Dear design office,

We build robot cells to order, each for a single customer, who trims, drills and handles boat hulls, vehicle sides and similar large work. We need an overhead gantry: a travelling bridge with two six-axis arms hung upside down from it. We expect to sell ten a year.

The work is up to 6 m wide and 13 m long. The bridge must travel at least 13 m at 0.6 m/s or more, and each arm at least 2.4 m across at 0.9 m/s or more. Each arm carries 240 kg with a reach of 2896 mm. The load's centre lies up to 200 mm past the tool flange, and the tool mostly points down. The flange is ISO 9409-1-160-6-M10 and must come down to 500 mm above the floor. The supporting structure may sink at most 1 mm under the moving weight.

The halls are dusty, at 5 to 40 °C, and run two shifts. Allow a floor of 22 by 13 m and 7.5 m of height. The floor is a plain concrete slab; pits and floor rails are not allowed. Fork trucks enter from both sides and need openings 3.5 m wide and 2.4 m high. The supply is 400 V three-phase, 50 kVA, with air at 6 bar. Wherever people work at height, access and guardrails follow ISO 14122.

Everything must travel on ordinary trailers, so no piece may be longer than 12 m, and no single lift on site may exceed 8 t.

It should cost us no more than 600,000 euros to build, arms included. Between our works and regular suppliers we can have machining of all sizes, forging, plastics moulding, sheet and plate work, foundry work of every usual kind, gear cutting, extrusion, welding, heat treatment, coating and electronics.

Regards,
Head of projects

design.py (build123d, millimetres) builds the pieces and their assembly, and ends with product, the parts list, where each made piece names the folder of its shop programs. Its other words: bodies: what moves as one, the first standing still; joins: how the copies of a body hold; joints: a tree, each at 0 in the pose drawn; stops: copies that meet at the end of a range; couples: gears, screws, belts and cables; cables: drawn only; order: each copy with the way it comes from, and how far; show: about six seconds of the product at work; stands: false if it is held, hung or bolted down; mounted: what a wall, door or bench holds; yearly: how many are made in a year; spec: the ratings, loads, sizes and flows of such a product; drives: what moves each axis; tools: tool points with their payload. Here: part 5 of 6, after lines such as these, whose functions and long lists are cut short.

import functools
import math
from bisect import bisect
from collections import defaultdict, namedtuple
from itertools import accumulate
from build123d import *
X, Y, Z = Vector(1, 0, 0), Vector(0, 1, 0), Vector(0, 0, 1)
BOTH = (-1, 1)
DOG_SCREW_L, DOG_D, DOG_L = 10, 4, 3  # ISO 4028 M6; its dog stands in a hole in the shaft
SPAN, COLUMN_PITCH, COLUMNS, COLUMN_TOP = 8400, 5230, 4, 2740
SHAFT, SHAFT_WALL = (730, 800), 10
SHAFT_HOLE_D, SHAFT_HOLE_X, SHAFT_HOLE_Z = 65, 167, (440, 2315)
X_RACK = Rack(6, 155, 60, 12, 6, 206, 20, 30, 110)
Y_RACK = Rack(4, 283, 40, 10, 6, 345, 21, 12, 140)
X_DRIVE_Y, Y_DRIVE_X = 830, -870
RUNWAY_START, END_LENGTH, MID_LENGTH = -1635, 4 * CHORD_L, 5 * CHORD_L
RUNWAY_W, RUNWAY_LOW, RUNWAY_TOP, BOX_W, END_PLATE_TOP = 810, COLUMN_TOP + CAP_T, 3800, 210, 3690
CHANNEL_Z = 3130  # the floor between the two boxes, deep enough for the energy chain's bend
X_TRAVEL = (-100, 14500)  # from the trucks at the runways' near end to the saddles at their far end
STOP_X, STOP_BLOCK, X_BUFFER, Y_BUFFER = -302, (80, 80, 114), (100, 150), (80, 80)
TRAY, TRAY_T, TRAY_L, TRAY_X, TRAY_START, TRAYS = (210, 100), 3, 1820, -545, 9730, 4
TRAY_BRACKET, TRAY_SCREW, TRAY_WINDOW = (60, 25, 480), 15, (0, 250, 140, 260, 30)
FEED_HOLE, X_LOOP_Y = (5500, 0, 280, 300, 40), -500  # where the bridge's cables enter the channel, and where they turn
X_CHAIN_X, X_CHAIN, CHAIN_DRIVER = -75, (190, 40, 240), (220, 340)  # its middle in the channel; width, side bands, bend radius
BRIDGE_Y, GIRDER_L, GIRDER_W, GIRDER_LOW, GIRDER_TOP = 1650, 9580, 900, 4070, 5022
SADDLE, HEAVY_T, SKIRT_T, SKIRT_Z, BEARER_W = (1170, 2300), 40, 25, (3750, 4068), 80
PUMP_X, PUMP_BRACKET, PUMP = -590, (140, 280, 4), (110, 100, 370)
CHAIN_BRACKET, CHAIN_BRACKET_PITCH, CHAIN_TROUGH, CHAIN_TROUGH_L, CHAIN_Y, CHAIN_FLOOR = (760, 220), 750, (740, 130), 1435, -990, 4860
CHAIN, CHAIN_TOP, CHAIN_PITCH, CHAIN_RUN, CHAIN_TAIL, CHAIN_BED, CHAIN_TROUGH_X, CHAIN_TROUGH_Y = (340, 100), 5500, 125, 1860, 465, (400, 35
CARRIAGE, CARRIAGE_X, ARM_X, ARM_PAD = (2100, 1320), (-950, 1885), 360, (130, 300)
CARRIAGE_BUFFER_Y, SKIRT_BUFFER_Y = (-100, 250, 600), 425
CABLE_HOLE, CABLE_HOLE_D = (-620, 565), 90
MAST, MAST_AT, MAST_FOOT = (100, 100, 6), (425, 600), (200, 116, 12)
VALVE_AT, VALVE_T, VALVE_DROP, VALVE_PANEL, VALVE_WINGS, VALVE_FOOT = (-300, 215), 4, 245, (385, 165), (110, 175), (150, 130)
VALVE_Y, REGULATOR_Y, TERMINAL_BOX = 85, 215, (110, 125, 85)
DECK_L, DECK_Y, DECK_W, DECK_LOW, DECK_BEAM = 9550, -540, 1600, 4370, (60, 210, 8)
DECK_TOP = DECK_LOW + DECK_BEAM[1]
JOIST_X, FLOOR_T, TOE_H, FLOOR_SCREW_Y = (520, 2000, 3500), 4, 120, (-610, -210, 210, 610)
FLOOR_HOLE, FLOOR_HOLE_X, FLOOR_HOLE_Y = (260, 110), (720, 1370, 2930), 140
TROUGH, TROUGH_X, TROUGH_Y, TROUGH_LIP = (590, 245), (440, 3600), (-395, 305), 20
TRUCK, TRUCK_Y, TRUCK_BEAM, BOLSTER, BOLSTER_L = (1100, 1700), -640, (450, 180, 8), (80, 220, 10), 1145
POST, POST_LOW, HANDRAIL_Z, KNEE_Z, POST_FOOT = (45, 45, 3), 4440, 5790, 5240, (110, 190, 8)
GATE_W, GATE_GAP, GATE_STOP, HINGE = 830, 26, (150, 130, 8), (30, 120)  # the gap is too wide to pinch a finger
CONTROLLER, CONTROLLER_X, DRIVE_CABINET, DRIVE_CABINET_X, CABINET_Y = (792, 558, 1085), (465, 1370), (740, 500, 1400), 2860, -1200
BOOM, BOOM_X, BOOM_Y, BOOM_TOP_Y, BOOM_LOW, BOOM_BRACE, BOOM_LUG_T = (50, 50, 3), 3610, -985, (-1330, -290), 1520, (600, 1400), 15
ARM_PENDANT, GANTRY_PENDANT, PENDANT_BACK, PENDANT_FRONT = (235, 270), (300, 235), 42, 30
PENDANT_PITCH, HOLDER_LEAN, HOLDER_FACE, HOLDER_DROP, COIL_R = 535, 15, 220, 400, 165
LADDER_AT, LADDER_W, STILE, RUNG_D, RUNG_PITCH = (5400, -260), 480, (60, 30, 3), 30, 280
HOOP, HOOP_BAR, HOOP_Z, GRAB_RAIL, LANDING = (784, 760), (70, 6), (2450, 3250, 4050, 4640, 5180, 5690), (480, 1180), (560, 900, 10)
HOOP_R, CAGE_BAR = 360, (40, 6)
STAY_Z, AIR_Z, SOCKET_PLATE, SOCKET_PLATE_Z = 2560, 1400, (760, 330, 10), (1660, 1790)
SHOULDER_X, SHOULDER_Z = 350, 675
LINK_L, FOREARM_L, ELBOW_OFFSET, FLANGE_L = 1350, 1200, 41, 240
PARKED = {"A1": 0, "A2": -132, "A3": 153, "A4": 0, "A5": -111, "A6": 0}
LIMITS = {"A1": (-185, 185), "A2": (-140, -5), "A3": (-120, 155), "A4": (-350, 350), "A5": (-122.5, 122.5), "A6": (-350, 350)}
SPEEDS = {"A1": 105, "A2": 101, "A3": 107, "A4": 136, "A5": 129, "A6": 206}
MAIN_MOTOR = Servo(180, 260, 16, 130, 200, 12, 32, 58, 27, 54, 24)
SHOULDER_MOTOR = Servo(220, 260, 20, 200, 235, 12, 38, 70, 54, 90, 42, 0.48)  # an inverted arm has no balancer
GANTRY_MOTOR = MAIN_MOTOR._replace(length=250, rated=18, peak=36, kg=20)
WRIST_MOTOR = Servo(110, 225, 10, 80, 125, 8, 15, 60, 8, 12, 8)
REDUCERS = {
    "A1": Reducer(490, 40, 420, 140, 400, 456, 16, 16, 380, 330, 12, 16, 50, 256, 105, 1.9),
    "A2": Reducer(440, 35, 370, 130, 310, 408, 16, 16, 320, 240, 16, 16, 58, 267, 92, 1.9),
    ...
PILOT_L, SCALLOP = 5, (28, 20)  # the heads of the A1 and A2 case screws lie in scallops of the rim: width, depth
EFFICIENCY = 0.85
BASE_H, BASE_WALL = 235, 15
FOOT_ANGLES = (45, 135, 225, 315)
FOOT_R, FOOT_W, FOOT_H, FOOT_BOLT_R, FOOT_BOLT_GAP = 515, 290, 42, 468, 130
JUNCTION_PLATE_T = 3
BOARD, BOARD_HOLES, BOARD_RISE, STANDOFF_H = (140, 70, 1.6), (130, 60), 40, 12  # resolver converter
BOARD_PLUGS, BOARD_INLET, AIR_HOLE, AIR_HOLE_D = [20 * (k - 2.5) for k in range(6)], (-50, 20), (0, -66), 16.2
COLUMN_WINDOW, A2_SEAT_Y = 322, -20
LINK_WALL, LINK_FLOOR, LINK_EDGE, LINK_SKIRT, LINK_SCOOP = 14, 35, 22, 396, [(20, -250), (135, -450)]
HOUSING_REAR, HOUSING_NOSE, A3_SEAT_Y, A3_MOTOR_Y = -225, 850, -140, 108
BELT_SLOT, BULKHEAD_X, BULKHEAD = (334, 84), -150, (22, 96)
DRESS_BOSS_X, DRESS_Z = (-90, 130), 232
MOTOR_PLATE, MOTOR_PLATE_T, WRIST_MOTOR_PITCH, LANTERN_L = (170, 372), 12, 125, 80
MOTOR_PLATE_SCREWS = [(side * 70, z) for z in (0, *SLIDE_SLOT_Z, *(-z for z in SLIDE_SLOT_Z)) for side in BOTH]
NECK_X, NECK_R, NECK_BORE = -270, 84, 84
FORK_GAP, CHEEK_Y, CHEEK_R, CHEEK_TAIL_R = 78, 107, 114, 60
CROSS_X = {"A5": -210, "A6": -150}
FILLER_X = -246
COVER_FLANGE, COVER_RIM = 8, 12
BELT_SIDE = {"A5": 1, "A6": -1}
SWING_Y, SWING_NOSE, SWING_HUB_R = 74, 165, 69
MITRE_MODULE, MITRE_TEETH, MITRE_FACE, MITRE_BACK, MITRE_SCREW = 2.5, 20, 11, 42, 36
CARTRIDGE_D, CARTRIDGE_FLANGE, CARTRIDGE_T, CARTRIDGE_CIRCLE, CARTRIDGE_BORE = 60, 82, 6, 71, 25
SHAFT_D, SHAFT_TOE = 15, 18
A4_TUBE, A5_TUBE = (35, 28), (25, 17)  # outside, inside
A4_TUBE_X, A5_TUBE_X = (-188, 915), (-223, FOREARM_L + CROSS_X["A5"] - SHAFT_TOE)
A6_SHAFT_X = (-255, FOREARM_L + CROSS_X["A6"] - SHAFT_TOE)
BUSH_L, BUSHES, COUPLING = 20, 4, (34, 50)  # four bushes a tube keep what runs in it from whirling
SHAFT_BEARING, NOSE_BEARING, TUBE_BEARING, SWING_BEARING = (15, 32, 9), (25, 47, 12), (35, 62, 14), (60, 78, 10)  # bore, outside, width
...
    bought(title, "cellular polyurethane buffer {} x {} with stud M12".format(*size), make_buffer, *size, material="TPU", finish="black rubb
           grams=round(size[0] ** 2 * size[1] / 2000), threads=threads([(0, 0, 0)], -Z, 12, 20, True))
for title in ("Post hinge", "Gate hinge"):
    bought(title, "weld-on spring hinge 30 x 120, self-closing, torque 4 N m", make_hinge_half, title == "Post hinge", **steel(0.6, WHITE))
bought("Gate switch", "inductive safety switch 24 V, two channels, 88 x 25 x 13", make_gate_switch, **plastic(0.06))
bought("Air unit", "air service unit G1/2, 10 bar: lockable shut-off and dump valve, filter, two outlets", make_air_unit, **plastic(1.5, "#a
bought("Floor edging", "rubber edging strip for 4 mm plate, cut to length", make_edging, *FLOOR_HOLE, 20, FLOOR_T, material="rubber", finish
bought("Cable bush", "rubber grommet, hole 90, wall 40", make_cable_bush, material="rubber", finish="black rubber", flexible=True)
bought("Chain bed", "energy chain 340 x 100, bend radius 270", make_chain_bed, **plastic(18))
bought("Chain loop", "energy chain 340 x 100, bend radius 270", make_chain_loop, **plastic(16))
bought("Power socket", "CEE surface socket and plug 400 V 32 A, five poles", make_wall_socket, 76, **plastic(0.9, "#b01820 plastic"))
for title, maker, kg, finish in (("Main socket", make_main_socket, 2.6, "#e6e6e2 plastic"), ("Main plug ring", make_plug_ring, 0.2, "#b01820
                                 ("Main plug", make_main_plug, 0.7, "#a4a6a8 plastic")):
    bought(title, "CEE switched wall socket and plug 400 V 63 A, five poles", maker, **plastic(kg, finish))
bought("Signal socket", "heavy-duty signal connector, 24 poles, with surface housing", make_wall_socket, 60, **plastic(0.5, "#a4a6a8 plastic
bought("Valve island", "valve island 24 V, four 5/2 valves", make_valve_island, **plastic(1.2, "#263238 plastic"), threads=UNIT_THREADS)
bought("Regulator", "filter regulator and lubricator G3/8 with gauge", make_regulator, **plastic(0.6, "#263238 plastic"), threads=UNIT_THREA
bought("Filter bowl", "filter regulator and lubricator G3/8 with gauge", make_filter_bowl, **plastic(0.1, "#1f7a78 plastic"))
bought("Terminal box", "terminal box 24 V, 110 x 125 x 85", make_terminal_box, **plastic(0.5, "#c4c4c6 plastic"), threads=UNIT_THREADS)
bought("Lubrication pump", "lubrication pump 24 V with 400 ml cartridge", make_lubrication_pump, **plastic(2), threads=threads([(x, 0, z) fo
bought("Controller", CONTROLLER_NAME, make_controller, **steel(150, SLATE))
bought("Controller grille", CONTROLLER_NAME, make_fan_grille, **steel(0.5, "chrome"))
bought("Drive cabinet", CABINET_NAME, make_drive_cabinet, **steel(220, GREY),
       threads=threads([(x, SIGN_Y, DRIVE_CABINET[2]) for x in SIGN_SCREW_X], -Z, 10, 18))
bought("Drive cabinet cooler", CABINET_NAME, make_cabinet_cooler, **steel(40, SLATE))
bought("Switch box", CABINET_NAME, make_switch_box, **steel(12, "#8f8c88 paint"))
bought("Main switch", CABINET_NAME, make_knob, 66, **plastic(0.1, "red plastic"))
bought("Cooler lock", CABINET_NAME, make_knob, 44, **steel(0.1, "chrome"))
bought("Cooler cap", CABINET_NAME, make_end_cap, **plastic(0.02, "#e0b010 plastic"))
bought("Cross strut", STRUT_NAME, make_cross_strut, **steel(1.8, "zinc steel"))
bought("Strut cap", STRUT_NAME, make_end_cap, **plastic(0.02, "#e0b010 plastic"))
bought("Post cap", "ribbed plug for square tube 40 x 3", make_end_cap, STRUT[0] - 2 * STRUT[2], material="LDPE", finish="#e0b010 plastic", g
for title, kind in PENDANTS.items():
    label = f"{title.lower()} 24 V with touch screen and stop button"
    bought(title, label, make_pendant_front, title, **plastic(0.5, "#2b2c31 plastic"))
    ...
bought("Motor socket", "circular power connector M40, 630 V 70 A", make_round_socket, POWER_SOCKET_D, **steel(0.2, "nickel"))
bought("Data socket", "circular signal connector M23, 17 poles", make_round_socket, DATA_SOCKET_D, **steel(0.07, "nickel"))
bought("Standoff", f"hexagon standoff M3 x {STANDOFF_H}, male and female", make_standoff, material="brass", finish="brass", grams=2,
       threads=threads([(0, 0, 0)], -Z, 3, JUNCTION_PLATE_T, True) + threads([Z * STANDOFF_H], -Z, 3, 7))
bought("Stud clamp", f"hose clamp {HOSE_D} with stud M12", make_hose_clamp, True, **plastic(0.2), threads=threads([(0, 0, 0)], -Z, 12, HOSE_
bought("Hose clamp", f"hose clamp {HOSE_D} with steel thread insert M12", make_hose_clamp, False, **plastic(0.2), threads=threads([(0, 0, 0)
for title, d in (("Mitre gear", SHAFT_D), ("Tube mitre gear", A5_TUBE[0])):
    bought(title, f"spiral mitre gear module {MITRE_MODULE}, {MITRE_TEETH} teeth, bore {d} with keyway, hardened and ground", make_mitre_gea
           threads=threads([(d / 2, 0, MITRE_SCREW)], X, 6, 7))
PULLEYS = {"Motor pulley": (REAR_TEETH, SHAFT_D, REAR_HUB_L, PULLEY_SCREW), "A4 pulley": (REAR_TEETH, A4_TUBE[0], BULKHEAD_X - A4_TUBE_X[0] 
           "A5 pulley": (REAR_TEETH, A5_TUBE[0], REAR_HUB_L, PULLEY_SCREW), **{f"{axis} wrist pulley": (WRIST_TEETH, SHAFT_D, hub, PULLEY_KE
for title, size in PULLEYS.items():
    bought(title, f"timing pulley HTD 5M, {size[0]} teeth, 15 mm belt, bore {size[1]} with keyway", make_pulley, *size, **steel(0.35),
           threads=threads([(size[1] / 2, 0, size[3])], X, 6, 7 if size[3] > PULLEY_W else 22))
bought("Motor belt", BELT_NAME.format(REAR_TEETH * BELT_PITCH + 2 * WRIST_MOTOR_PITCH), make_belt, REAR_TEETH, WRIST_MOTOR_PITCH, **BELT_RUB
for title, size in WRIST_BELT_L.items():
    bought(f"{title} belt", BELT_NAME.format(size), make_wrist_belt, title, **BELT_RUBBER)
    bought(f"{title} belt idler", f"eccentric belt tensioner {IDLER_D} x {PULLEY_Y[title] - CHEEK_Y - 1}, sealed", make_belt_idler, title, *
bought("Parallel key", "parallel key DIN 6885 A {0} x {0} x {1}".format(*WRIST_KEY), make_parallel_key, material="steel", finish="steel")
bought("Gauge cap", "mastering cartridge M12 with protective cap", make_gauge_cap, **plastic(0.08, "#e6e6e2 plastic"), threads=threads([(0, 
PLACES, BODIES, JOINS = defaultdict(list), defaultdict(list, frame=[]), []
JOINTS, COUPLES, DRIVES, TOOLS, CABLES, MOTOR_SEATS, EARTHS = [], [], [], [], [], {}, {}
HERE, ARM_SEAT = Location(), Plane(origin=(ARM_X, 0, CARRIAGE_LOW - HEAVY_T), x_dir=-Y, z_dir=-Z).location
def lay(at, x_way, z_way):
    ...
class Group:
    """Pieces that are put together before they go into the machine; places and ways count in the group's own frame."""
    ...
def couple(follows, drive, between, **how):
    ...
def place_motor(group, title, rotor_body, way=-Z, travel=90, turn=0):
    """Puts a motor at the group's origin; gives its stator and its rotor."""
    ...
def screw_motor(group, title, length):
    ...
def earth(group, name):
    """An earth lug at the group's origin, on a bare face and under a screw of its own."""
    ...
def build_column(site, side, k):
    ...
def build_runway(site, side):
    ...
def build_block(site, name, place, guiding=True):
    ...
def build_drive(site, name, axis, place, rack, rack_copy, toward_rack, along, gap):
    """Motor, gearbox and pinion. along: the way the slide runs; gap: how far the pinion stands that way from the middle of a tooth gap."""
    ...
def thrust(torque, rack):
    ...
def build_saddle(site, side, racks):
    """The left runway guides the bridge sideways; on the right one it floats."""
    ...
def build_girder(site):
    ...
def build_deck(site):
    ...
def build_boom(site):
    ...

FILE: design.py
def build_ladder(site):
    ladder = site.aside("ladder", Pos(*LADDER_AT, 0))
    back, side, (high, t), half = -STILE[0] / 2, HOOP[0] / 2, HOOP_BAR, BOOM[0] / 2
    stiles = ladder.put("Stile", [Pos(0, i * LADDER_W / 2, 8) for i in BOTH], Z, weld=ladder.put("Ladder foot"))
    ladder.put("Rung", [lay((0, (STILE[1] - LADDER_W) / 2, z), X, Y) for z in range(DECK_TOP - RUNG_PITCH, 200, -RUNG_PITCH)], X, weld=stiles)
    landing = ladder.put("Landing", Pos(0, 0, LANDING_Z), Z, weld=stiles)
    front_posts = []
    for i, stile in zip(BOTH, stiles):
        ladder.put("Landing bracket", lay((back, i * LADDER_W / 2 - 4, LANDING_Z), -X, Y), -X, weld=[stile, landing])
        y, run = i * (side + t / 2 + half), GRAB_RAIL[0] - BOOM[0]
        posts = ladder.put("Grab post", [lay((-half - run * (k < 0), y, DECK_TOP), X * k, Z) for k in BOTH], Z, weld=landing)
        ladder.put("Grab rail", lay((-half - run, y, DECK_TOP + GRAB_RAIL[1] - half), Z, X), Z, weld=posts)
        front_posts.append(posts[1])
    hoops = []
    for z in HOOP_Z:
        ends = front_posts if z > DECK_TOP else ladder.put("Hoop tie", lay((back - t / 2, -side - 15, z + high / 2), Z, Y), -X, weld=stiles)
        hoops.append(ladder.put("Cage hoop", Pos(0, 0, z), X, weld=ends))
    chord, centre = math.sqrt(HOOP_R ** 2 - (CAGE_BAR[0] / 2) ** 2), Vector(HOOP[1], side) - Vector(1, 1) * (HOOP_R + t / 2)
    bars = [Pos(centre.X, i * centre.Y) * Rot(0, 0, 45 * i - 90) * Pos(0, chord - t / 2) for i in BOTH]
    bars += [Pos(250, i * (side - t)) for i in BOTH] + [Pos(HOOP[1] - t, 0) * Rot(0, 0, 90)]
    ladder.put("Cage bar", [Pos(0, 0, HOOP_Z[0]) * place for place in bars], Z, 3400, weld=hoops)
    stay = ladder.on(lay((back, LADDER_W / 2, STAY_Z), Y, -X))
    stay.put("Stay plate", Pos(0, 0, STAY_L), Z, weld=stay.put("Ladder stay", HERE, Z, weld=stiles[1]))
    site.mount(ladder, X)
    stay.screws(10, 20, lifted(PAD_SCREWS, STAY_L), -Z)


def build_carriage(bridge, n, rack_copy):
    axis, side = f"Y{n}", BOTH[n - 1]
    site = bridge.on(Pos(CARRIAGE_X[n - 1], 0, 0), f"carriage {n}")
    for i in BOTH:
        for x in BLOCK_ROW:
            build_block(site, f"Y block {len(PLACES['Roller housing']) + 1}", lay((x, i * Y_RAIL_EDGE, Y_RAIL_Z), X * i, Z))
    carriage = site.aside(site.body)
    table = carriage.put("Carriage plate", Pos(0, 0, CARRIAGE_LOW))
    carriage.put("Block seat", [lay((x, i * Y_RAIL_EDGE, CARRIAGE_TOP), X * i, Z) for i in BOTH for x in BLOCK_ROW], Z, weld=table)
    pads = carriage.put("Arm pad", [ARM_SEAT * Rot(0, 0, a) * Pos(FOOT_BOLT_R, 0, -HEAVY_T) for a in FOOT_ANGLES], -Z, weld=table)
    for at, pad in zip(FOOT_PINS, pads[::2]):
        carriage.on(ARM_SEAT).put("Base pin", Pos(at - Z * 35), Z, 80, press=pad)
    carriage.put("Cable bush", Pos(*CABLE_HOLE, CARRIAGE_LOW), Z, 60, snap=table)
    earth(carriage.on(lay((*CARRIAGE_EARTH, CARRIAGE_LOW), Y, -Z)), site.body)
    site.mount(carriage, -Z)
    site.screws(16, 70, lifted(CARRIAGE_SCREWS, CARRIAGE_LOW), -Z)
    motor = build_drive(site, axis, axis, Pos(*Y_DRIVE, CARRIAGE_LOW), Y_RACK, rack_copy, Y, X, CARRIAGE_X[n - 1] + Y_DRIVE_X)
    DRIVES.append({"joint": axis, "by": motor, "rated": thrust(GANTRY_MOTOR.rated, Y_RACK), "peak": thrust(GANTRY_MOTOR.peak, Y_RACK), "speed": 1000, "brake": True})
    stand = site.on(Pos(-side * MAST_AT[0], MAST_AT[1], CARRIAGE_TOP))
    mast = stand.aside(f"mast {n}")
    post = mast.put("Mast", lay((0, 0, MAST_FOOT[2]), Y, Z), Z, weld=mast.put("Mast foot"))
    mast.put("Mast arm", lay((0, 0, MAST_FOOT[2] + MAST_H), Z, -Y), Z, weld=post)
    mast.put("Harness clip 66", [lay((0, MAST_CLIP_Y, MAST_FOOT[2] + z), Z, Y) for z in MAST_CLIP_Z], Y, 30)
    bed = bridge.on(lay((side * CHAIN_BED[0], CHAIN_Y, CHAIN_LOW), X * side, Z))
    loop = site.on(lay((-side * MAST_AT[0], CHAIN_Y, CHAIN_TOP - CHAIN[1]), X * side, Z))
    site.step([bed.copy("Chain bed"), loop.copy("Chain loop")], Z, 700)
    stand.mount(mast, Y, 2000)
    stand.screws(12, 35, lifted(MAST_SCREWS, MAST_FOOT[2]), Z)
    bed.bolts(12, lifted(CHAIN_SCREWS, 9), Z)
    loop.screws(6, 16, lifted(CHAIN_SCREWS, 9), Z)
    valves = site.aside(f"valves {n}", Pos(*VALVE_AT, CARRIAGE_LOW - VALVE_DROP))
    panel = valves.put("Valve bracket")
    valves.put("Valve hanger", lay((-(VALVE_FOOT[0] + VALVE_WINGS[0]) / 2, 0, VALVE_DROP), Y, X), -Y, weld=panel)
    for seat, names in zip(valve_seats(), (["Valve island"], ["Regulator", "Filter bowl"], ["Terminal box"])):
        unit = valves.on(seat.location)
        unit.step([unit.copy(name) for name in names], Y)
        unit.screws(6, 14, lifted(UNIT_SCREWS, -VALVE_T), -Z)
    site.mount(valves, -Z)
    valves.screws(8, 16, lifted(VALVE_SCREWS, VALVE_DROP - VALVE_T), -Z)
    arm = site.aside(f"arm {n}", ARM_SEAT)
    build_arm(arm)
    site.mount(arm, -Z)
    site.on(ARM_SEAT).screws(24, 80, [p + Z * FOOT_H for p in FOOT_BOLTS], Z, "Hex bolt")
    return site, table


def place_reducer(case, output, rotor, axis, way=Z, travel=200):
    """The three groups stand at the origins of the reducer's case, output and input; gives the copies of the last two."""
    parts = [case.copy(f"{axis} reducer case"), case.copy(f"{axis} lip seal"), *[case.copy(f"{axis} main bearing", Pos(0, 0, z)) for z in main_bearing(axis)[3]]]
    pair = [rotor.copy(f"{axis} reducer input"), output.copy(f"{axis} reducer output")]
    case.step(parts + pair, way, travel)
    return pair


def screw_case(case, axis, length):
    case.screws(REDUCERS[axis].screw, length, case_screws(axis, Z * REDUCERS[axis].flange), Z, "Painted screw")


def place_bearing(outer, inner_body, title, seat, way, travel=60):
    rings = [outer.copy(f"{title} outer ring", press=seat), outer.on(body=inner_body).copy(f"{title} inner ring")]
    outer.step(rings, way, travel)
    return rings[1]


def place_key(shaft, shaft_d, z, path=-X):
    shaft.put("Parallel key", lay((-key_floor(shaft_d), 0, z), Z, -X), path, 8)


def place_wheel(shaft, name, shaft_d, way, screw_path=X, key_path=-X):
    """A pulley or mitre gear at the group's origin, with its key and its set screw."""
    key, screw = (MITRE_KEY, MITRE_SCREW) if "gear" in name else (PULLEY_KEY, PULLEYS[name][3])
    if name == "Motor pulley":  # the motor comes with its key
        wheel = shaft.put(name, HERE, way, 60)
        shaft.screws(6, 8, [(shaft_d / 2 + 8, 0, screw)], X, "Set screw")
    else:
        place_key(shaft, shaft_d, key, key_path)
        wheel = shaft.put(name, HERE, way, 60)
        shaft.put("Dog screw", spot((shaft_d / 2 + DOG_SCREW_L - DOG_L, 0, screw), X), screw_path, 14 if screw > PULLEY_W else 28)
    return wheel


def build_cartridge(site, body, place, shaft_name, phase):
    """A shaft of the wrist in its cartridge, with its mitre gear and, on a cross shaft, its pulley."""
    cartridge = Group(f"{body} cartridge", site.body, site.frame * place)
    sleeve_copy = cartridge.put("Bearing cartridge")
    top = CHEEK_Y + CARTRIDGE_T
    rings = [place_bearing(cartridge.on(Pos(0, 0, z)), body, "Shaft bearing", sleeve_copy, way) for z, way in ((MITRE_BACK, -Z), (top - SHAFT_BEARING[2], Z))]
    shaft = cartridge.on(Rot(0, 0, phase), body)
    wheels = [shaft.put(shaft_name, HERE, Z, 200, press=rings), place_wheel(shaft, "Mitre gear", SHAFT_D, -Z)]
    site.on(place).mount(cartridge, Z, 200)
    site.on(place).screws(5, 16, circle_of(Z * top, Z, CARTRIDGE_CIRCLE, 4), Z)
    axis, kind, _ = shaft_name.split()
    if kind == "cross":
        end = site.on(place * Rot(0, 0, phase) * spot(Z * PULLEY_Y[axis], -Z), body)
        wheels.append(place_wheel(end, f"{axis} wrist pulley", SHAFT_D, -Z, [X * 32, Z * -100]))
    return shaft, *wheels


BASE_CLIPS = [at - Z * (CLIP_STEM + 6) for at in BASE_HOLDS[3:5]]
COLUMN_CLIPS = [Pos(RING_HOLDS[2] + Z * 30), spot((COLUMN_HOLDS[0][0], CLIP_STEM, COLUMN_HOLDS[0][1]), Y), lay(RING_HOLDS[4] + Z * 35, X - Y, Z)]
LINK_CLIPS = [p + Y * (CLIP_STEM + sunk) for p, sunk in zip(LINK_STUDS, (8, 22))]

def build_arm(base):
    def named(what):
        return f"{base.name} {what}"

    def main_axis(axis, moves, on, way, motor, servo, rotor, pair, **more):
        ratio = REDUCERS[axis].ratio
        moves.hinge(named(axis), on.body, way=way, range=[limit - PARKED[axis] for limit in LIMITS[axis]])
        couple(rotor.body, named(axis), pair, ratio=ratio, unit=True)
        DRIVES.append({"joint": named(axis), "by": list(motor), "rated": round(servo.rated * ratio * EFFICIENCY), "peak": round(servo.peak * ratio * EFFICIENCY),
                       "speed": SPEEDS[axis], "brake": True, **more})

    column = base.on(Rot(0, 0, -PARKED["A1"]), named("column"))
    link = column.on(Pos(SHOULDER_X, 0, SHOULDER_Z) * Rot(0, PARKED["A2"], 0), named("link"))
    forearm = link.on(Pos(LINK_L, 0, 0) * Rot(0, PARKED["A3"], 0) * Pos(0, 0, -ELBOW_OFFSET), named("forearm"))
    wrist = forearm.on(Pos(FOREARM_L, 0, 0) * Rot(180 + PARKED["A4"], 0, 0), named("wrist"))
    swing = wrist.on(Rot(0, -PARKED["A5"], 0), named("swing"))
    flange = swing.on(Rot(180 + PARKED["A6"], 0, 0), named("flange"))

    # Base and junction box
    base.put("Base frame")
    for d, at in zip((52, 40), BASE_CLIPS):
        base.put(f"Harness clip {d}", spot(at, -Z), -Z)
    rear = base.on(JUNCTION.location)
    panel = rear.aside("junction plate")
    panel.put("Junction plate")
    panel.put("Gland", Pos(*AIR_HOLE, JUNCTION_PLATE_T), Z, 30)
    panel.put("Gland nut", spot(AIR_HOLE, -Z), -Z, 30)
    for name, (x, y, d) in zip(("Motor socket", "Data socket"), SOCKETS):
        panel.put(name, Pos(x, y, JUNCTION_PLATE_T), Z)
        panel.screws(3, 6, [(x + u, y + v, JUNCTION_PLATE_T + 3) for u, v, _ in corners(d, d)[::3]], Z)
    panel.put("Standoff", [spot(p, -Z) for p in BOARD_POSTS], -Z, 30)
    panel.put("Resolver board", spot((0, BOARD_RISE, -STANDOFF_H), -Z), -Z)
    panel.screws(3, 6, lifted(BOARD_POSTS, -STANDOFF_H - BOARD[2]), -Z)
    rear.mount(panel, Z)
    rear.screws(6, 16, lifted(JUNCTION_SCREWS, JUNCTION_PLATE_T), Z)
    earth(base.on(lay(BASE_EARTH, Y, -X)), base.name)

    # A1
    case, drive = base.on(Pos(0, 0, BASE_H)), column.on(lay(A1_MOTOR, X, -Z))
    rotor = drive.on(body=named("A1 rotor"))
    pair = place_reducer(case, column.on(Pos(0, 0, BASE_H)), rotor, "A1")
    screw_case(case, "A1", 70)
    column.put("Rotating column", HERE, Z)
    for d, place in zip((26, 26, 40), COLUMN_CLIPS):
        column.on(place).put(f"Harness clip {d}", HERE, [Z * 25, (200, -150, 0), Z * 300] if place is COLUMN_CLIPS[1] else Z, 100)
    column.screws(16, 160, output_screws("A1", Z * (BASE_H + PILOT_L)), -Z)
    motor = place_motor(drive, "Main motor", rotor.body, travel=400)
    screw_motor(drive, "Main motor", 35)
    main_axis("A1", column, base, -Z, motor, MAIN_MOTOR, rotor, pair)
    rotor.hinge(rotor.body, column.body)
    column.put("Stud clamp", lay(COLUMN_CLAMP, COLUMN_CLAMP_WAY, Y), Y, 30)

    # A2
    case = column.on(spot(A2_SEAT, -Y))
    drive = case.on(Pos(0, 0, INPUT_END) * Rot(0, 0, 180))
    rotor = drive.on(body=named("A2 rotor"))
    pair = place_reducer(case, link.on(spot(Y * A2_SEAT_Y, -Y)), rotor, "A2")
    screw_case(case, "A2", 60)
    motor = place_motor(drive, "Shoulder motor", rotor.body, travel=350)
    screw_motor(drive, "Shoulder motor", 35)
    link.put("Link arm", HERE, -Y)
    for at, hub, lift in zip(LINK_CLIPS, LINK_HUBS.values(), (70, 32)):
        link.put("Harness clip 40", spot(at, Y), [Y * lift, Z * -at.Z, X * (hub.X - at.X), Y * -300])
    link.screws(16, 65, output_screws("A2", LINK_HUBS["A2"] - Y * LINK_FLOOR, Y), -Y)
    link.put("Stud clamp", [spot(p, -Y) for p in LINK_CLAMPS], -Y, 30)
    link.put("Gauge cap", spot(GAUGE_SEAT, -Z), -Z, 30)
    main_axis("A2", link, column, Y, motor, SHOULDER_MOTOR, rotor, pair)
    rotor.hinge(rotor.body, column.body)

    # A3
    elbow = forearm.aside("elbow")
    housing = elbow.put("Arm housing")
    case, drive = elbow.on(spot(A3_SEAT, -Y)), elbow.on(spot(A3_MOTOR, -Y) * Rot(0, 0, 90))
    rotor = drive.on(body=named("A3 rotor"))
    pair = place_reducer(case, link.on(spot((LINK_L, A3_SEAT_Y, 0), -Y)), rotor, "A3", travel=300)
    screw_case(case, "A3", 55)
    motor = place_motor(drive, "Main motor", rotor.body)
    screw_motor(drive, "Main motor", 40)
    forearm.mount(elbow, Y)
    link.screws(16, 65, output_screws("A3", LINK_HUBS["A3"] - Y * LINK_FLOOR, Y), -Y)
    main_axis("A3", forearm.on(Pos(0, 0, ELBOW_OFFSET)), link, Y, motor, MAIN_MOTOR, rotor, pair)
    rotor.hinge(rotor.body, forearm.body)

    # The wrist is built aside: swing housing with A6, fork with the A4 reducer, then A5
    head = swing.aside("swing head")
    swing_copy = head.put("Swing housing")
    place_bearing(head.on(spot(Y * -SWING_Y, Y)), wrist.body, "Swing bearing", swing_copy, -Z)
    a6_input, a6_input_shaft, a6_input_gear = build_cartridge(head, named("A6 input"), spot((0, 0, 0), X), "A6 input shaft", 0)
    case = head.on(spot(X * SWING_NOSE, X))
    sixth = place_reducer(case, flange.on(spot(X * SWING_NOSE, X)), case.on(body=a6_input.body), "A6")
    JOINS.append([sixth[0], a6_input_shaft, "press"])
    screw_case(case, "A6", 50)
    hand = wrist.aside("hand")
    hand.put("Wrist body")
    nose = hand.on(spot(X * (HOUSING_NOSE - FOREARM_L), X))
    fourth = place_reducer(nose.on(body=forearm.body), nose, nose.on(body=named("A4 tube")), "A4", -Z)
    nose.screws(8, 100, output_screws("A4", Z * PILOT_L), -Z)
    nose_ring = place_bearing(nose.on(Pos(0, 0, REDUCERS["A4"].length - NOSE_BEARING[2])), named("A5 tube"), "Nose bearing", fourth[1],
                              [Z * (CROSS_X["A5"] - NECK_X), X * 200])
    hand.on(Rot(0, -PARKED["A5"], 0)).mount(head, X)
    case = hand.on(spot(Y * (CHEEK_Y + REDUCERS["A5"].flange), -Y))
    a5_input, a5_output = case.on(body=named("A5 input")), case.on(Rot(0, 0, PARKED["A5"]), swing.body)
    fifth = place_reducer(case, a5_output, a5_input, "A5", -Z)
    case.screws(8, 35, case_screws("A5"), -Z)
    a5_output.screws(8, 65, output_screws("A5", Z * PILOT_L), -Z)
    a5_input = hand.on(spot((0, 0, 0), Y), a5_input.body)
    a5_input.put("A5 input shaft", HERE, Z, press=fifth[0])
    a5_input_pulley = place_wheel(a5_input.on(spot(Z * PULLEY_Y["A5"], -Z)), "A5 wrist pulley", SHAFT_D, -Z, [X * 32, Z * -100])
    hand.put("Swing spacer", spot(Y * -SWING_Y, -Y), X, 200)
    half_tooth = 180 / MITRE_TEETH
    a6_pivot, _, a6_pivot_gear, a6_pivot_pulley = build_cartridge(hand, named("A6 pivot"), spot(*CARTRIDGE_SEATS[2]), "A6 cross shaft", half_tooth + PARKED["A5"])
    forearm.mount(hand, X, 150)
    for side in BOTH:
        heads = [p for p in case_screws("A4", Z * REDUCERS["A4"].flange) if p.Y * side > 0]
        forearm.on(spot(X * HOUSING_NOSE, X)).screws(8, 70, heads, Z, path=[Z * 75, Y * side * 200])

    # Three shafts, one inside the other, go in from the rear; their mitre gears go in through the cheeks
    tube_ring = place_bearing(forearm.on(spot(X * BULKHEAD_X, X)), named("A4 tube"), "Tube bearing", housing, -Z, 120)
    tube_pulleys = {}
    for axis, ends, size, bush, seats in (("A4", A4_TUBE_X, A4_TUBE, "A5 bush", [tube_ring, fourth[0]]), ("A5", A5_TUBE_X, A5_TUBE, "A6 bush", [nose_ring])):
        shaft = forearm.aside(f"{axis} drive tube", lay(X * ends[0], -Z, X), named(f"{axis} tube"))
        tube_copy = shaft.put(f"{axis} drive tube", press=seats)
        pitch = (ends[1] - ends[0] - BUSH_L) / (BUSHES - 1)
        for k, way in ((1, -Z), (0, -Z), (2, Z), (3, Z)):
            shaft.put(bush, Pos(0, 0, k * pitch), way, 400, glue=tube_copy)
        tube_pulleys[axis] = place_wheel(shaft, f"{axis} pulley", size[0], -Z)
        forearm.mount(shaft, -X, 1300)
    a5_tube, a6_shaft = wrist.on(body=named("A5 tube")), wrist.on(body=named("A6 shaft"))
    a5_tube.put("Tube spacer", spot(X * (NECK_X + PILOT_L), X), [X * 48, Y * 200])
    a5_tube_gear = place_wheel(a5_tube.on(lay(X * CROSS_X["A5"], Z, -X)), "Tube mitre gear", A5_TUBE[0], [Z * -28, Y * 200], [X * 100], [X * -8, Z * -MITRE_KEY, Y * 200])
    wrist.screws(12, 12, [(FILLER_X, 0, NECK_R - 1)], Z, "Set screw")
    belts = {axis: forearm.put("Motor belt", lay(X * ends[0], Z * side, X), "wound") for axis, ends, side in (("A4", A4_TUBE_X, 1), ("A5", A5_TUBE_X, -1))}
    back = forearm.on(spot(X * (HOUSING_REAR - MOTOR_PLATE_T), X))
    back.put("Motor plate", lay(Z * MOTOR_PLATE_T, X, -Z), -Z)
    back.put("Motor slide", [lay(Z * MOTOR_PLATE_T, X * side, -Z) for side in BOTH], -Z)
    back.screws(8, 30, lifted(MOTOR_PLATE_SCREWS, 0), -Z)
    motors = {}
    for axis, side, pulley_at in (("A4", 1, spot(Z * (A4_TUBE_X[0] + PULLEY_W - HOUSING_REAR + MOTOR_PLATE_T), -Z)),
                                  ("A5", -1, Pos(0, 0, A5_TUBE_X[0] - HOUSING_REAR + MOTOR_PLATE_T))):
        seat = back.on(Pos(0, side * WRIST_MOTOR_PITCH, 0) * Rot(0, 0, 90))
        drive = seat.aside(f"{axis} motor")
        rotor = drive.on(body=named(f"{axis} rotor"))
        motors[axis] = place_motor(drive, "Wrist motor", rotor.body, None)
        pulley = place_wheel(rotor.on(pulley_at * Rot(0, 0, 180)), "Motor pulley", SHAFT_D, Z * -side)
        seat.mount(drive, -Z, 120)
        screw_motor(seat, "Wrist motor", 20)
        rotor.hinge(rotor.body, forearm.body)
        couple(rotor.body, named(f"{axis} tube"), [pulley, tube_pulleys[axis]], belt=belts[axis])
    back.put("Motor lantern", spot((0, 0, 0), -Z), -Z)
    seat = back.on(Pos(0, 0, -LANTERN_L) * Rot(0, 0, 90))
    drive = seat.aside("A6 motor")
    motors["A6"] = place_motor(drive, "Wrist motor", a6_shaft.body, None, turn=-90)
    joint = drive.on(Pos(0, 0, A6_SHAFT_X[0] - HOUSING_REAR + MOTOR_PLATE_T + LANTERN_L) * Rot(0, 0, -90), a6_shaft.body)
    joint.put("Coupling", Pos(0, 0, -COUPLING[1] / 2), Z, 60)
    spindle = joint.aside("shaft")
    spindle.put("A6 drive shaft")
    place_key(spindle.on(Rot(0, 0, 180)), SHAFT_D, COUPLING[1] / 4)
    joint.mount(spindle, Z, 60)
    joint.screws(6, 8, [(-SHAFT_D / 2 - 8, 0, -COUPLING[1] / 4)], -X, "Set screw")
    joint.put("Dog screw", spot((DOG_L - DOG_SCREW_L - SHAFT_D / 2, 0, COUPLING[1] / 4), -X), -X, 20)
    seat.mount(drive, -Z, 1500)
    screw_motor(seat, "Wrist motor", 100)
    a6_shaft_gear = place_wheel(a6_shaft.on(lay(X * CROSS_X["A6"], Y, -X)), "Mitre gear", SHAFT_D, [Z * -28, X * -200], key_path=[X * -8, Z * -MITRE_KEY, X * -200])
    a5_cross, _, a5_cross_gear, a5_cross_pulley = build_cartridge(wrist, named("A5 cross"), spot(*CARTRIDGE_SEATS[0]), "A5 cross shaft", half_tooth)
    a6_cross, _, a6_cross_gear, a6_cross_pulley = build_cartridge(wrist, named("A6 cross"), spot(*CARTRIDGE_SEATS[1]), "A6 cross shaft", half_tooth)
    for axis, side in BELT_SIDE.items():
        wrist.put(f"{axis} belt idler", spot(idler_seat(axis), Y * side), Y * side, 60)
        wrist.screws(6, 30, [idler_seat(axis) + Y * side * 18], Y * side)
        belts[axis] = wrist.put(f"{axis} belt", lay(Y * side * PULLEY_Y[axis], -X, Y * -side), "wound")
        wrist.put(f"{axis} wrist cover", spot(Y * side * CHEEK_Y, Y * side), Y * side, 60)
        wrist.screws(5, 20, [(x, side * (CHEEK_Y + COVER_FLANGE), z) for x, z in COVER_SCREWS[axis]], Y * side, "Painted screw")
    tool = flange.on(spot(X * FLANGE_L, X))
    TOOLS.append({"on": tool.put("Tool flange", HERE, Z), "at": tool.point((0, 0, 0)), "payload_kg": 240})
    tool.screws(8, 25, output_screws("A6", Z * -TOOL_RECESS), Z)

    # The A5 and A6 motors also turn once for each turn of A4, and the A6 motor for each turn of A5, which the controller makes up for.
    a4_tube = forearm.on(body=named("A4 tube"))
    main_axis("A4", wrist, forearm, X, motors["A4"], WRIST_MOTOR, a4_tube, fourth)
    main_axis("A5", swing, wrist, -Y, motors["A5"], WRIST_MOTOR, a5_input, fifth, **{"with": named("A4")})
    main_axis("A6", flange, swing, X, motors["A6"], WRIST_MOTOR, a6_input, sixth, **{"with": named("A4")})
    for shaft, carrier, way in ((a4_tube, forearm, X), (a5_input, wrist, Z), (a5_cross, wrist, Z), (a5_tube, wrist, -X),
                                (a6_input, swing, Z), (a6_pivot, swing, Z), (a6_cross, wrist, Z), (a6_shaft, wrist, -X)):
        shaft.hinge(shaft.body, carrier.body, way=way)
    couple(a5_cross.body, a5_input.body, [a5_cross_pulley, a5_input_pulley], belt=belts["A5"])
    couple(a5_tube.body, a5_cross.body, [a5_tube_gear, a5_cross_gear], ratio=-1)
    couple(a6_pivot.body, a6_input.body, [a6_pivot_gear, a6_input_gear], ratio=-1)
    couple(a6_cross.body, a6_pivot.body, [a6_cross_pulley, a6_pivot_pulley], belt=belts["A6"])
    couple(a6_shaft.body, a6_cross.body, [a6_shaft_gear, a6_cross_gear], ratio=-1)

    # Dress pack
    box = forearm.aside("dress box", lay((DRESS_BOX_X[0], 0, DRESS_Z), Y, X))
    box.put("Dress box")
    box.put("Harness clip 40", lay((DRESS_BOX_Y[0] - 42, *DRESS_CLIP), Z, -X), -X, 30)
    box.put("Clip nut", spot((DRESS_BOX_Y[0] + DRESS_BOX_T / 2, *DRESS_CLIP), X), X, 30)
    floor = box.on(lay((DRESS_BOX_X[0], 0, 0), Y, X).inverse())
    floor.put("Hose clamp", [Pos(p) for p in lifted(DRESS_CLAMPS, DRESS_BOX_T)], Z)
    floor.screws(12, 20, lifted(DRESS_CLAMPS, 0), -Z)
    floor.put("Dress hood", Pos(0, 0, DRESS_BOX_T), Z)
    floor.bolts(DRESS_BOX_T + DRESS_HOOD_T, lifted(DRESS_HOOD_SCREWS, DRESS_BOX_T + DRESS_HOOD_T), Z)
    forearm.mount(box, Z)
    forearm.screws(12, 20, [p + Z * DRESS_BOX_T for p in DRESS_BOSSES], Z)
    collar = tool.on(Pos(0, 0, -HOSE_ARM_T - 4))
    collar.put("Hose arm", HERE, Z)
    for way in circle_of((0, 0, 0), Z, 2, 3):
        collar.screws(8, 16, [way * (TOOL_FLANGE_D / 2 + 16) + Z * (HOSE_ARM_T / 2)], way, "Set screw")
    collar.put("Stud clamp", lay((HOSE_ARM_L, 0, HOSE_ARM_T), Y, Z), Z)
    wire_arm(base, column, link, forearm, collar)


# ======== Cables and hoses. A route is a list of corners, each a body and a point ========
SHEATH, GREY_SHEATH, EARTH_SHEATH, AIR_LINE = "black rubber", "grey plastic", "#9ab020 plastic", "blue plastic"
EARTH_D, AIR_D, MOTOR_LEADS = 7.5, 16, (12, 14, 12, 9, 9, 9)


def cable(d, finish, route, bend=4):
    """Straight runs, with a bend of so many diameters at each corner where there is room for it."""
    runs = [b - a for (_, a), (_, b) in zip(route, route[1:])]
    needs = [0, *(bend * d * math.tan(math.radians(a.get_angle(b)) / 2) + 1 for a, b in zip(runs, runs[1:])), 0]
    room = [min(1, 0.97 * run.length / max(a + b, 1)) for run, a, b in zip(runs, needs, needs[1:])]
    through = [(*route[0], runs[0])]
    for k, (body, at) in enumerate(route[1:-1]):
        reach = needs[k + 1] * min(room[k:k + 2])
        through += [(body, at + run.normalized() * (side * reach), run) for side, run in zip(BOTH, runs[k:k + 2])]
    through.append((*route[-1], runs[-1]))
    CABLES.append({"d": d, "finish": finish, "through": [[body, [round(v, 1) for v in at], [round(v, 4) for v in run.normalized()]] for body, at, run in through]})


def bundle(route, sizes):
    """The routes of leads that are tied together along one route."""
    ways = [(b - a).normalized() for (_, a), (_, b) in zip(route, route[1:])]
    radius, routes = 0.55 * sum(sizes) / (len(sizes) * math.sin(math.pi / len(sizes))), []
    for d, end in zip(sizes, accumulate(sizes)):
        offset = circle_of((0, 0, 0), ways[0], 2 * radius, [360 * (end - d / 2) / sum(sizes)])[0]
        routes.append([])
        for (body, at), way_in, way_out in zip(route, ways[:1] + ways, ways + ways[-1:]):
            offset -= way_in * (offset.dot(way_out) / (1 + way_in.dot(way_out)))
            routes[-1].append((body, at + offset))
            offset -= way_out * offset.dot(way_out)
    return routes


def loom(route, leads, bend=4):
    """Each lead is (d, finish, its own way to the bundle, its own way from there)."""
    sizes = [lead[0] for lead in leads]
    for (d, finish, head, tail), beside in zip(leads, bundle(route, sizes)):
        cable(d, finish, head + beside + tail, bend * max(sizes) / d)


def to_motor(name, k, reach=70):
    """The way into a motor's power socket (0) or resolver socket (1)."""
    seat, motor = MOTOR_SEATS[name]
    at = motor_sockets(motor)[k]
    return seat.along(at + Y * reach, at)


def wire_arm(base, column, link, forearm, collar):
    panel = base.on(JUNCTION.location)

    def motor_leads(n, *way, reach=70):
        pin = circle_of((*SOCKETS[0][:2], JUNCTION_PLATE_T - 14), Z, 26, 6)[n]
        plug = Vector(BOARD_PLUGS[n], BOARD_RISE, -STANDOFF_H - BOARD[2])
        return [(d, SHEATH, panel.along(at, at - Z * 50), [*way, *to_motor(f"{base.name} A{n + 1}", k, reach)]) for k, (d, at) in enumerate(((MOTOR_LEADS[n], pin), (6, plug)))]

    def clipped(group, place, reach=50):
        return group.on(place).along(X * -reach, X * reach)

    def through_a1(clip, x, y, top):
        return clipped(base, Pos(clip)) + base.along((x, y, 100 - x), (x, y, 230)) + column.along((x, y, top))

    data, inlet = Vector(*SOCKETS[1][:2], JUNCTION_PLATE_T - 14), Vector(BOARD_INLET[0], BOARD_RISE - BOARD_INLET[1], -STANDOFF_H - BOARD[2])
    cable(6, SHEATH, panel.along(data, data - Z * 36, inlet - Z * 32, inlet))
    hose_start = COLUMN_CLAMP + Y * CLAMP_RISE - COLUMN_CLAMP_WAY * 70
    air = (10, SHEATH, panel.along((*AIR_HOLE, JUNCTION_PLATE_T), (*AIR_HOLE, -60)), column.along((-340, -190, 455), hose_start - COLUMN_CLAMP_WAY * 90, hose_start))
    loom(through_a1(BASE_CLIPS[0] + Z * 12, -18, 12, 505) + column.along((30, -100, 505), (10, -165, 470)) + clipped(column, COLUMN_CLIPS[0], -36),
         motor_leads(0, *column.along((-135, -215, 470)), reach=105) + [air])
    loom(through_a1(BASE_CLIPS[0] - Z * 13, 14, 19, 530) + clipped(column, COLUMN_CLIPS[1], 36), motor_leads(1, *column.along((220, 95, 505)), reach=50))
    hollow = [p for at in LINK_CLIPS for p in clipped(link, Pos(at), 25)]
    trunk = (through_a1(BASE_CLIPS[1], 4, -19, 570) + clipped(column, COLUMN_CLIPS[2]) + column.along((270, -330, 420)) + link.along((-90, -450, 60), (30, -235, 0))
             + hollow + link.along((LINK_L, -345, 0), (LINK_L, -450, 0)) + forearm.along((110, -420, 330), (60, -130, 280))
             + clipped(forearm, Pos(DRESS_BOX_X[0] + DRESS_CLIP[1], DRESS_BOX_Y[0] - 42, DRESS_Z + DRESS_CLIP[0]), -50) + forearm.along((-270, -132, 200)))
    leads = motor_leads(2, *forearm.along((-270, -132, -230), (-270, 290, -200)), reach=110)
    for n, side in ((3, 1), (4, -1), (5, 0)):
        leads += motor_leads(n, *forearm.along((-310, -132, side * WRIST_MOTOR_PITCH + 10)))
    loom(trunk, leads, 7)

    # The tool hose: round the column, over the shoulder, down the link, a loop at the elbow, back and forth in the dress box
    upper, lower = (p - Y * CLAMP_RISE for p in LINK_CLAMPS)
    back, out = DRESS_CLAMPS[0][1], sum(DRESS_SNOUT[1:3]) / 2
    z, end = DRESS_Z + DRESS_BOX_T + CLAMP_RISE, Vector(HOSE_ARM_L, 0, HOSE_ARM_T + CLAMP_RISE)
    cable(HOSE_D, SHEATH, column.along(hose_start, hose_start + COLUMN_CLAMP_WAY * 330, (-130, -50, 770), (-200, -330, 640), (200, -490, 390))
          + link.along(upper - X * 380, upper + X * 150, lower - X * 150, lower + X * 480)
          + forearm.along((190, -500, 450), (470, -350, 200), (520, back - 40, z - 70), (330, back, z), (-300, back, z), (-560, back, z + 15), (-580, 270, z + 15),
                          (-270, 270, z), (150, out, z), (480, out, z), (740, 200, z + 25))
          + collar.along(end + Y * 260, end - Y * 60), 8)


def wire_gantry(site, bridge, carriages):
    deck = site.on(body=bridge.body)
    trough_z, entry_y = DECK_LOW - TROUGH[1] + 50, DECK_Y + FLOOR_HOLE_Y
    plugged = defaultdict(int)

    def to_cabinet(n, lane, towards):
        """From a lane of the rear trough up through the floor, to the next free plug of a cabinet's plinth."""
        row, place = divmod(plugged[n], 8)
        plugged[n] += 1
        x, y, z = FLOOR_HOLE_X[n] + 28 * (place - 3.5), entry_y + 28 * (row - 1), CABINET_LOW + 85 + 35 * row
        return deck.along((x - 150 * towards, lane, trough_z), (x, y, trough_z + 120), (x, y, DECK_TOP), (x, y, z), (x, CABINET_Y + CABINETS[n][1][1], z))

    def past_truck(side, x, lane):
        return deck.along((side * x, 200 + (x - 3650), 4060), (side * x, -130, 4060), (side * x, lane, trough_z), (side * 3400, lane, trough_z))

    for side, kind, d, rise in ((-1, "Power", 16, 58), (1, "Signal", 10, 50)):
        wall = site.on(Pos(side * SPAN / 2, 2 * COLUMN_PITCH - SHAFT[1] / 2 - SOCKET_PLATE[2] - rise, SOCKET_PLATE_Z[side > 0]))
        line, hole = site.on(Pos(side * SPAN / 2, 0, 0)), RUNWAY_START + END_LENGTH + FEED_HOLE[0]
        x, low, driver = X_CHAIN_X, CHANNEL_Z + 45, TRUCK_Y + TRUCK[1] / 2
        high, moving = SADDLE_LOW - CHAIN_DRIVER[1] + 60, line.on(body=bridge.body)

        def chain(u):
            bend = [Vector(u, X_LOOP_Y, (low + high) / 2) + (Z * -0.51 * (high - low)).rotate(Axis.X, -a) for a in range(15, 180, 30)]
            return line.along((u, hole - 400, low)) + moving.along(*bend)

        for u in (x + i * (X_CHAIN[0] - X_CHAIN[1]) / 2 for i in BOTH):
            cable(X_CHAIN[1], "black plastic", line.along((u, hole - 180, CHANNEL_Z + X_CHAIN[1] / 2)) + chain(u) + moving.along((u, driver - 10, high)), X_CHAIN[2] / X_CHAIN[1])
        plugs = [(d, Vector(u, 0, v - 170), Vector(u, 0, v + 120)) for u, v in SOCKET_ROWS[kind]]  # the cable, where it leaves its plug, and where its feed comes in
        if kind == "Power":
            mouth = Vector(MAIN_SOCKET_X, rise - MAIN_PLUG_AT.Z, MAIN_PLUG_AT.Y)
            plugs.insert(2, (26, mouth - Z * MAIN_PLUG_L, mouth + Z * (MAIN_SOCKET[1] + 28)))
            window, inside = TRAY_START + TRAY_WINDOW[1], RUNWAY_LOW + 55
            riser = wall.along((-400, -40, -520), (TRAY_X, -60, -420)) + line.along((TRAY_X, window - 20, inside - 120), (TRAY_X, window - 20, inside + 10), (TRAY_X, TRAY_START - 110, inside), (-300, hole - 150, RUNWAY_LOW - 130))
            feed = wall.along((-330, 0, 290), (TRAY_X, 40, 450)) + line.along((TRAY_X, window + 60, inside), (TRAY_X, TRAY_START + TRAYS * TRAY_L, inside - 10))
            loom(feed, [(size, GREY_SHEATH, wall.along(at, (at.X, at.Y, 240)), []) for size, _, at in plugs])
        else:
            riser = wall.along((400, -30, -400), (545, -150, -300)) + line.along((400, hole + 60, RUNWAY_LOW - 220))
        route = (riser + line.along((x, hole, RUNWAY_LOW - 110), (x, hole, low - 150), (x, hole, low + 30)) + chain(x)
                 + moving.along((x, driver, high), (x, driver + 150, high), (x, driver + 150, 4060)) + past_truck(side, 3800, -460))
        ways = bundle(route, [size for size, *_ in plugs] + [EARTH_D] + [AIR_D, AIR_D] * (side > 0))
        for k, (size, at, _) in enumerate(plugs):
            cable(size, GREY_SHEATH, wall.along(at, (at.X, at.Y, -470 if side < 0 else -330)) + ways[k] + to_cabinet(k % 3, -460, -side), X_CHAIN[2] / size)
        cable(EARTH_D, EARTH_SHEATH, EARTHS[kind][::-1] + wall.along((COLUMN_EARTH[0], 10, -480 if side < 0 else -350)) + ways[len(plugs)] + to_cabinet(2, -460, -side), X_CHAIN[2] / EARTH_D)
        unit = line.on(lay((SHAFT_HOLE_X, 2 * COLUMN_PITCH + SHAFT[1] / 2 + PAD_T, AIR_Z), -X, Y))
        air_lines = [unit.along(at, at - X * 170, at + (-170, 1150, 0)) + way[2:] for at, way in zip(AIR_OUTLETS, ways[len(plugs) + 1:])]
        name, saddle = f"X {SIDES[side]}", bridge.on(Pos(side * SPAN / 2, 0, SADDLE_TOP + 45))
        tails = [(size, SHEATH, to_motor(name, k, 130)) for k, size in enumerate((14, 8))] + [(EARTH_D, EARTH_SHEATH, EARTHS[name])]
        cap = Vector(PUMP_X, (SADDLE[1] + PUMP[1]) / 2, PUMP[2] - 45) + PUMP_SEAT
        tails.append((8, SHEATH, saddle.along((-430, cap.Y, 290), cap + (-40, 0, 290), cap - X * 18)))
        cable(10, "red plastic", saddle.along(cap + X * 14, cap + (-30, 0, 190), (-400, cap.Y + 25, 200), (-250, cap.Y, -120), (X_DRIVE[0], cap.Y - 40, -170), (X_DRIVE[0], X_DRIVE_Y + 75, -170)), 10)
        loom(past_truck(side, 3700, -330)[:0:-1] + saddle.along((-side * 525, -1200, 0), (-side * 525, 1060, 0)),
             [(size, finish, to_cabinet(2, -330, -side)[::-1], tail) for size, finish, tail in tails])

    for n, (side, carriage) in enumerate(zip(BOTH, carriages)):
        mast, lane, r = -side * MAST_AT[0], -200 + 120 * n, (CHAIN_TOP - CHAIN_LOW - CHAIN[1]) / 2
        low, high, bend, under = CHAIN_LOW + CHAIN[1] / 2, CHAIN_TOP - CHAIN[1] / 2, mast + side * CHAIN_RUN, CARRIAGE_LOW - 110
        tied = MAST_AT[1] + MAST_CLIP_Y
        arc = [Vector(bend, CHAIN_Y, low + r) + (Z * -1.02 * r).rotate(Axis.Y, -side * a) for a in range(15, 180, 30)]
        route = (deck.along((380, lane, trough_z), (side * 45, lane, trough_z)) + bridge.along((side * 45, CHAIN_Y, trough_z), (side * 45, CHAIN_Y, low))
                 + carriage.along(*arc, (mast - side * 680, CHAIN_Y, high), (mast - side * 600, CHAIN_Y + 330, high), (mast - side * 90, CHAIN_Y + 600, high - 100),
                                  (mast - side * 90, tied, high - 100), (mast, tied, 5020), (mast, tied, 4560), (mast - 130, tied, 4420), (*CABLE_HOLE, 4200), (*CABLE_HOLE, under)))
        panel = carriage.on(ARM_SEAT * JUNCTION.location * Pos(0, 0, JUNCTION_PLATE_T))
        valves, regulator, terminals = (carriage.on(Pos(*VALVE_AT, CARRIAGE_LOW - VALVE_DROP) * seat.location) for seat in valve_seats())
        behind = carriage.along((CABLE_HOLE[0] + 60, 820, under))
        tails = [(size, SHEATH, behind + panel.along((x, y, 210), (x, y, 30))) for size, (x, y, _) in zip((26, 12), SOCKETS)]
        tails += [(size, SHEATH, to_motor(f"Y{n + 1}", k, 110)) for k, size in enumerate((14, 8))]
        tails += [(8, SHEATH, terminals.along((-125, 0, 35), (-TERMINAL_BOX[0] / 2, 0, 35))),
                  (EARTH_D, EARTH_SHEATH, EARTHS[carriage.body]), (EARTH_D, EARTH_SHEATH, behind + EARTHS[f"arm {n + 1}"])]
        air = (AIR_D, AIR_LINE, air_lines[n], regulator.along((-150, -90, 480), (-70, -90, 300), (-66, 0, 120), (-66, 0, 44), (-32, 0, 44)))
        loom(route, [(size, finish, to_cabinet(n, lane, 1)[::-1], tail) for size, finish, tail in tails] + [air], 5)
        cable(10, AIR_LINE, regulator.along((32, 0, 14)) + valves.along((-58, 0, 14)))
        cable(6, "red plastic", terminals.along((20, TERMINAL_BOX[1] / 2, 35), (20, 160, 60)) + valves.along((-39, 140, 50), (-39, 68, 50)), 10)
        cable(10, SHEATH, valves.along((0, -52, 12), (0, -125, 12), (-60, -125, -70), (-470, 40, -130)) + panel.along((*AIR_HOLE, 110), (*AIR_HOLE, 0)))

    for n, k in enumerate((-1, 0, 1)):  # each pendant's lead hangs coiled on its holder's hook, and goes up behind the boom
        holder = deck.on(lay((BOOM_X - (BOOM[0] + HOLDER_T) / 2, BOOM_Y + k * PENDANT_PITCH + HOLDER_W / 2, BOOM_LOW), X, -Y))
        coil = [(HOLDER[4][0] + 14 + 1.7 * i, HOLDER[3][1] - COIL_R + 34 - COIL_R * math.cos(i * math.pi / 4), HOLDER_W / 2 + COIL_R * math.sin(i * math.pi / 4)) for i in range(-1, 35)]
        outlet = Vector(8 - (ARM_PENDANT if k else GANTRY_PENDANT)[0] / 2, 30, PENDANT_BACK / 2)
        x, y, top, lane = BOOM_X + BOOM[0] / 2 + 7, BOOM_Y + 13 * k, BOOM_TOP - 13 * k, -245 + 13 * k
        behind = deck.along((x, y + k * PENDANT_PITCH - 70, BOOM_LOW - 200), (x, y + k * PENDANT_PITCH - 70, BOOM_LOW - 40 * (k == 0)), (x, y, BOOM_LOW + 40 * (k == 0)),
                            (x, y, top - 35), (x, y, top), (x, lane - 35, top), (x, lane, top), (x, lane, trough_z - 45), (x, lane, trough_z), (3400, lane, trough_z))
        cable(10, SHEATH, holder.on(holder_face().location).along(outlet, outlet - X * 40, (-190, -380, 30)) + holder.along(*coil) + behind + to_cabinet(n, lane, -1), 14)

    x, y, z = DECK_L / 2 + POST_FOOT[2] + POST[0] - 7, DECK_Y + GATE_POST_Y - POST[0] / 2 - 5, KNEE_Z + GATE_H / 2 - 44
    switch_y = DECK_Y + GATE_POST_Y + (POST[0] - GATE_STOP[0]) / 2 - SWITCH_X
    cable(5, SHEATH, deck.along((x, switch_y, z), (x, switch_y, z - 40), (x + 25, switch_y + 10, z - 80), (x + 20, y, z - 140), (x + 20, y, DECK_LOW - 40), (x, y + 190, DECK_LOW - 60), (x - 300, y + 200, DECK_LOW - 60))
          + past_truck(1, 3750, -400) + to_cabinet(2, -400, -1))
    cable(EARTH_D, EARTH_SHEATH, deck.along((DRIVE_CABINET_X - DRIVE_CABINET[0] / 2, DECK_Y + FLOOR_SCREW_Y[1], CABINET_LOW + 50)) + EARTHS["deck"])

SIDES = {-1: "left", 1: "right"}

hall = Group("", "frame")
for hand_side in BOTH:
    for number in range(COLUMNS):
        build_column(hall, hand_side, number)
runways = [build_runway(hall, hand_side) for hand_side in BOTH]
for tray_y in range(TRAY_START, TRAY_START + TRAYS * TRAY_L, TRAY_L):
    hall.put("Cable tray", lay((TRAY_X - SPAN / 2, tray_y, RUNWAY_LOW), -X, Y), Z - X)
    hall.screws(6, 12, [(TRAY_X - SPAN / 2, tray_y + y, RUNWAY_LOW + TRAY_T) for y in (TRAY_SCREW, TRAY_L - TRAY_SCREW)], Z)
on_bridge = hall.on(Pos(0, BRIDGE_Y, 0), "bridge")
saddles = [build_saddle(on_bridge, hand_side, racks) for hand_side, (racks, _) in zip(BOTH, runways)]
bridge_racks = build_girder(on_bridge)
gate_stops = build_deck(hall.on(body="bridge"))
build_boom(hall.on(body="bridge"))
(first_carriage, first_plate), (second_carriage, second_plate) = [build_carriage(on_bridge, number, bridge_racks[number - 1]) for number in (1, 2)]
middle_buffers = second_carriage.put("Y buffer", [spot((-CARRIAGE[0] / 2, y, CARRIAGE_LOW + HEAVY_T / 2), -X) for y in CARRIAGE_BUFFER_Y], -X, 30)
build_ladder(hall)
wire_gantry(hall, on_bridge, (first_carriage, second_carriage))

# The bridge has two synchronised drives; its rating is their sum.
DRIVES.insert(0, {"joint": "X", "by": saddles[0][0], "rated": 2 * thrust(GANTRY_MOTOR.rated, X_RACK), "peak": 2 * thrust(GANTRY_MOTOR.peak, X_RACK), "speed": 670, "brake": True})
Y_END = (SPAN - SADDLE[0] - CARRIAGE[0]) / 2 - SKIRT_T - Y_BUFFER[1]
Y_NEAR = Y_END - CARRIAGE[0] - Y_BUFFER[1]  # one carriage against the other, when that stands at its end
Y1_TRAVEL, Y2_TRAVEL = [-Y_END - CARRIAGE_X[0], Y_NEAR - CARRIAGE_X[0]], [-Y_NEAR - CARRIAGE_X[1], Y_END - CARRIAGE_X[1]]
SLIDES = [
    {"name": "X", "type": "slide", "on": "frame", "moves": "bridge", "at": [0, BRIDGE_Y, X_RAIL_Z], "axis": [0, 1, 0], "range": list(X_TRAVEL)},
    {"name": "Y1", "type": "slide", "on": "bridge", "moves": "carriage 1", "at": [CARRIAGE_X[0], BRIDGE_Y, Y_RAIL_Z], "axis": [1, 0, 0], "range": Y1_TRAVEL,
     "after": {"Y2": Y2_TRAVEL[1]}},
    {"name": "Y2", "type": "slide", "on": "bridge", "moves": "carriage 2", "at": [CARRIAGE_X[1], BRIDGE_Y, Y_RAIL_Z], "axis": [1, 0, 0], "range": Y2_TRAVEL,
     "after": {"Y1": Y1_TRAVEL[0]}},
]
STOPS = [
    *[{"joint": "X", "at": at, "between": ["Striker-1", buffer]} for at, buffer in zip(X_TRAVEL, runways[0][1])],
    {"joint": "Y1", "at": Y1_TRAVEL[0], "between": [first_plate, saddles[0][1][0]]},
    {"joint": "Y1", "at": Y1_TRAVEL[1], "between": [first_plate, middle_buffers[1]]},
    {"joint": "Y2", "at": Y2_TRAVEL[0], "between": [middle_buffers[1], first_plate]},
    {"joint": "Y2", "at": Y2_TRAVEL[1], "between": [second_plate, saddles[1][1][0]]},
]


def pose(first, second, **slides):
    return {**slides, **{f"arm {n} {axis}": angle - PARKED[axis] for n, angles in ((1, first), (2, second)) for axis, angle in zip(PARKED, angles)}}


@functools.cache
def piece(name):
    return MAKERS[name]()


if __name__ == "__main__":
    assembly = Compound(children=[
        *[place * piece("Sole strip") for place in PLACES["Sole strip"]],  # Sole strip
        *[place * piece("Column foot") for place in PLACES["Column foot"]],  # Column foot
        *[place * piece("Column half") for place in PLACES["Column half"]],  # Column half
        *[place * piece("Flare side") for place in PLACES["Flare side"]],  # Flare side
        *[place * piece("Flare back") for place in PLACES["Flare back"]],  # Flare back
        *[place * piece("Column cap") for place in PLACES["Column cap"]],  # Column cap
        *[place * piece("Foot gusset") for place in PLACES["Foot gusset"]],  # Foot gusset
        *[place * piece("Cap gusset") for place in PLACES["Cap gusset"]],  # Cap gusset
        *[place * piece("Anchor nut") for place in PLACES["Anchor nut"]],  # Anchor nut
        *[place * piece("Hex bolt M24x120") for place in PLACES["Hex bolt M24x120"]],  # Hex bolt M24x120
        *[place * piece("Power socket plate") for place in PLACES["Power socket plate"]],  # Power socket plate
        *[place * piece("Power socket") for place in PLACES["Power socket"]],  # Power socket
        *[place * piece("Main socket") for place in PLACES["Main socket"]],  # Main socket
        *[place * piece("Main plug ring") for place in PLACES["Main plug ring"]],  # Main plug ring
        *[place * piece("Main plug") for place in PLACES["Main plug"]],  # Main plug
        *[place * piece("Cap screw M6x14") for place in PLACES["Cap screw M6x14"]],  # Cap screw M6x14
        *[place * piece("Earth lug") for place in PLACES["Earth lug"]],  # Earth lug
        *[place * piece("Cap screw M6x10") for place in PLACES["Cap screw M6x10"]],  # Cap screw M6x10
        *[place * piece("Column pad") for place in PLACES["Column pad"]],  # Column pad
        *[place * piece("Signal socket plate") for place in PLACES["Signal socket plate"]],  # Signal socket plate
        *[place * piece("Signal socket") for place in PLACES["Signal socket"]],  # Signal socket
        *[place * piece("Air unit") for place in PLACES["Air unit"]],  # Air unit
        *[place * piece("Cap screw M10x20") for place in PLACES["Cap screw M10x20"]],  # Cap screw M10x20
        *[place * piece("End soffit") for place in PLACES["End soffit"]],  # End soffit
        *[place * piece("End inner web") for place in PLACES["End inner web"]],  # End inner web
        *[place * piece("Runway diaphragm") for place in PLACES["Runway diaphragm"]],  # Runway diaphragm
        *[place * piece("End channel floor") for place in PLACES["End channel floor"]],  # End channel floor
        *[place * piece("End outer web") for place in PLACES["End outer web"]],  # End outer web
        *[place * piece("End strip") for place in PLACES["End strip"]],  # End strip
        *[place * piece("Runway chord") for place in PLACES["Runway chord"]],  # Runway chord
        *[place * piece("End bar") for place in PLACES["End bar"]],  # End bar
        *[place * piece("Tapped end bar") for place in PLACES["Tapped end bar"]],  # Tapped end bar
        *[place * piece("Runway end plate") for place in PLACES["Runway end plate"]],  # Runway end plate
        *[place * piece("Splice plate") for place in PLACES["Splice plate"]],  # Splice plate
        *[place * piece("Runway pad") for place in PLACES["Runway pad"]],  # Runway pad
        *[place * piece("Stop block") for place in PLACES["Stop block"]],  # Stop block
        *[place * piece("Mid soffit") for place in PLACES["Mid soffit"]],  # Mid soffit
        *[place * piece("Mid inner web") for place in PLACES["Mid inner web"]],  # Mid inner web
        *[place * piece("Mid channel floor") for place in PLACES["Mid channel floor"]],  # Mid channel floor
        *[place * piece("Mid outer web") for place in PLACES["Mid outer web"]],  # Mid outer web
        *[place * piece("Mid strip") for place in PLACES["Mid strip"]],  # Mid strip
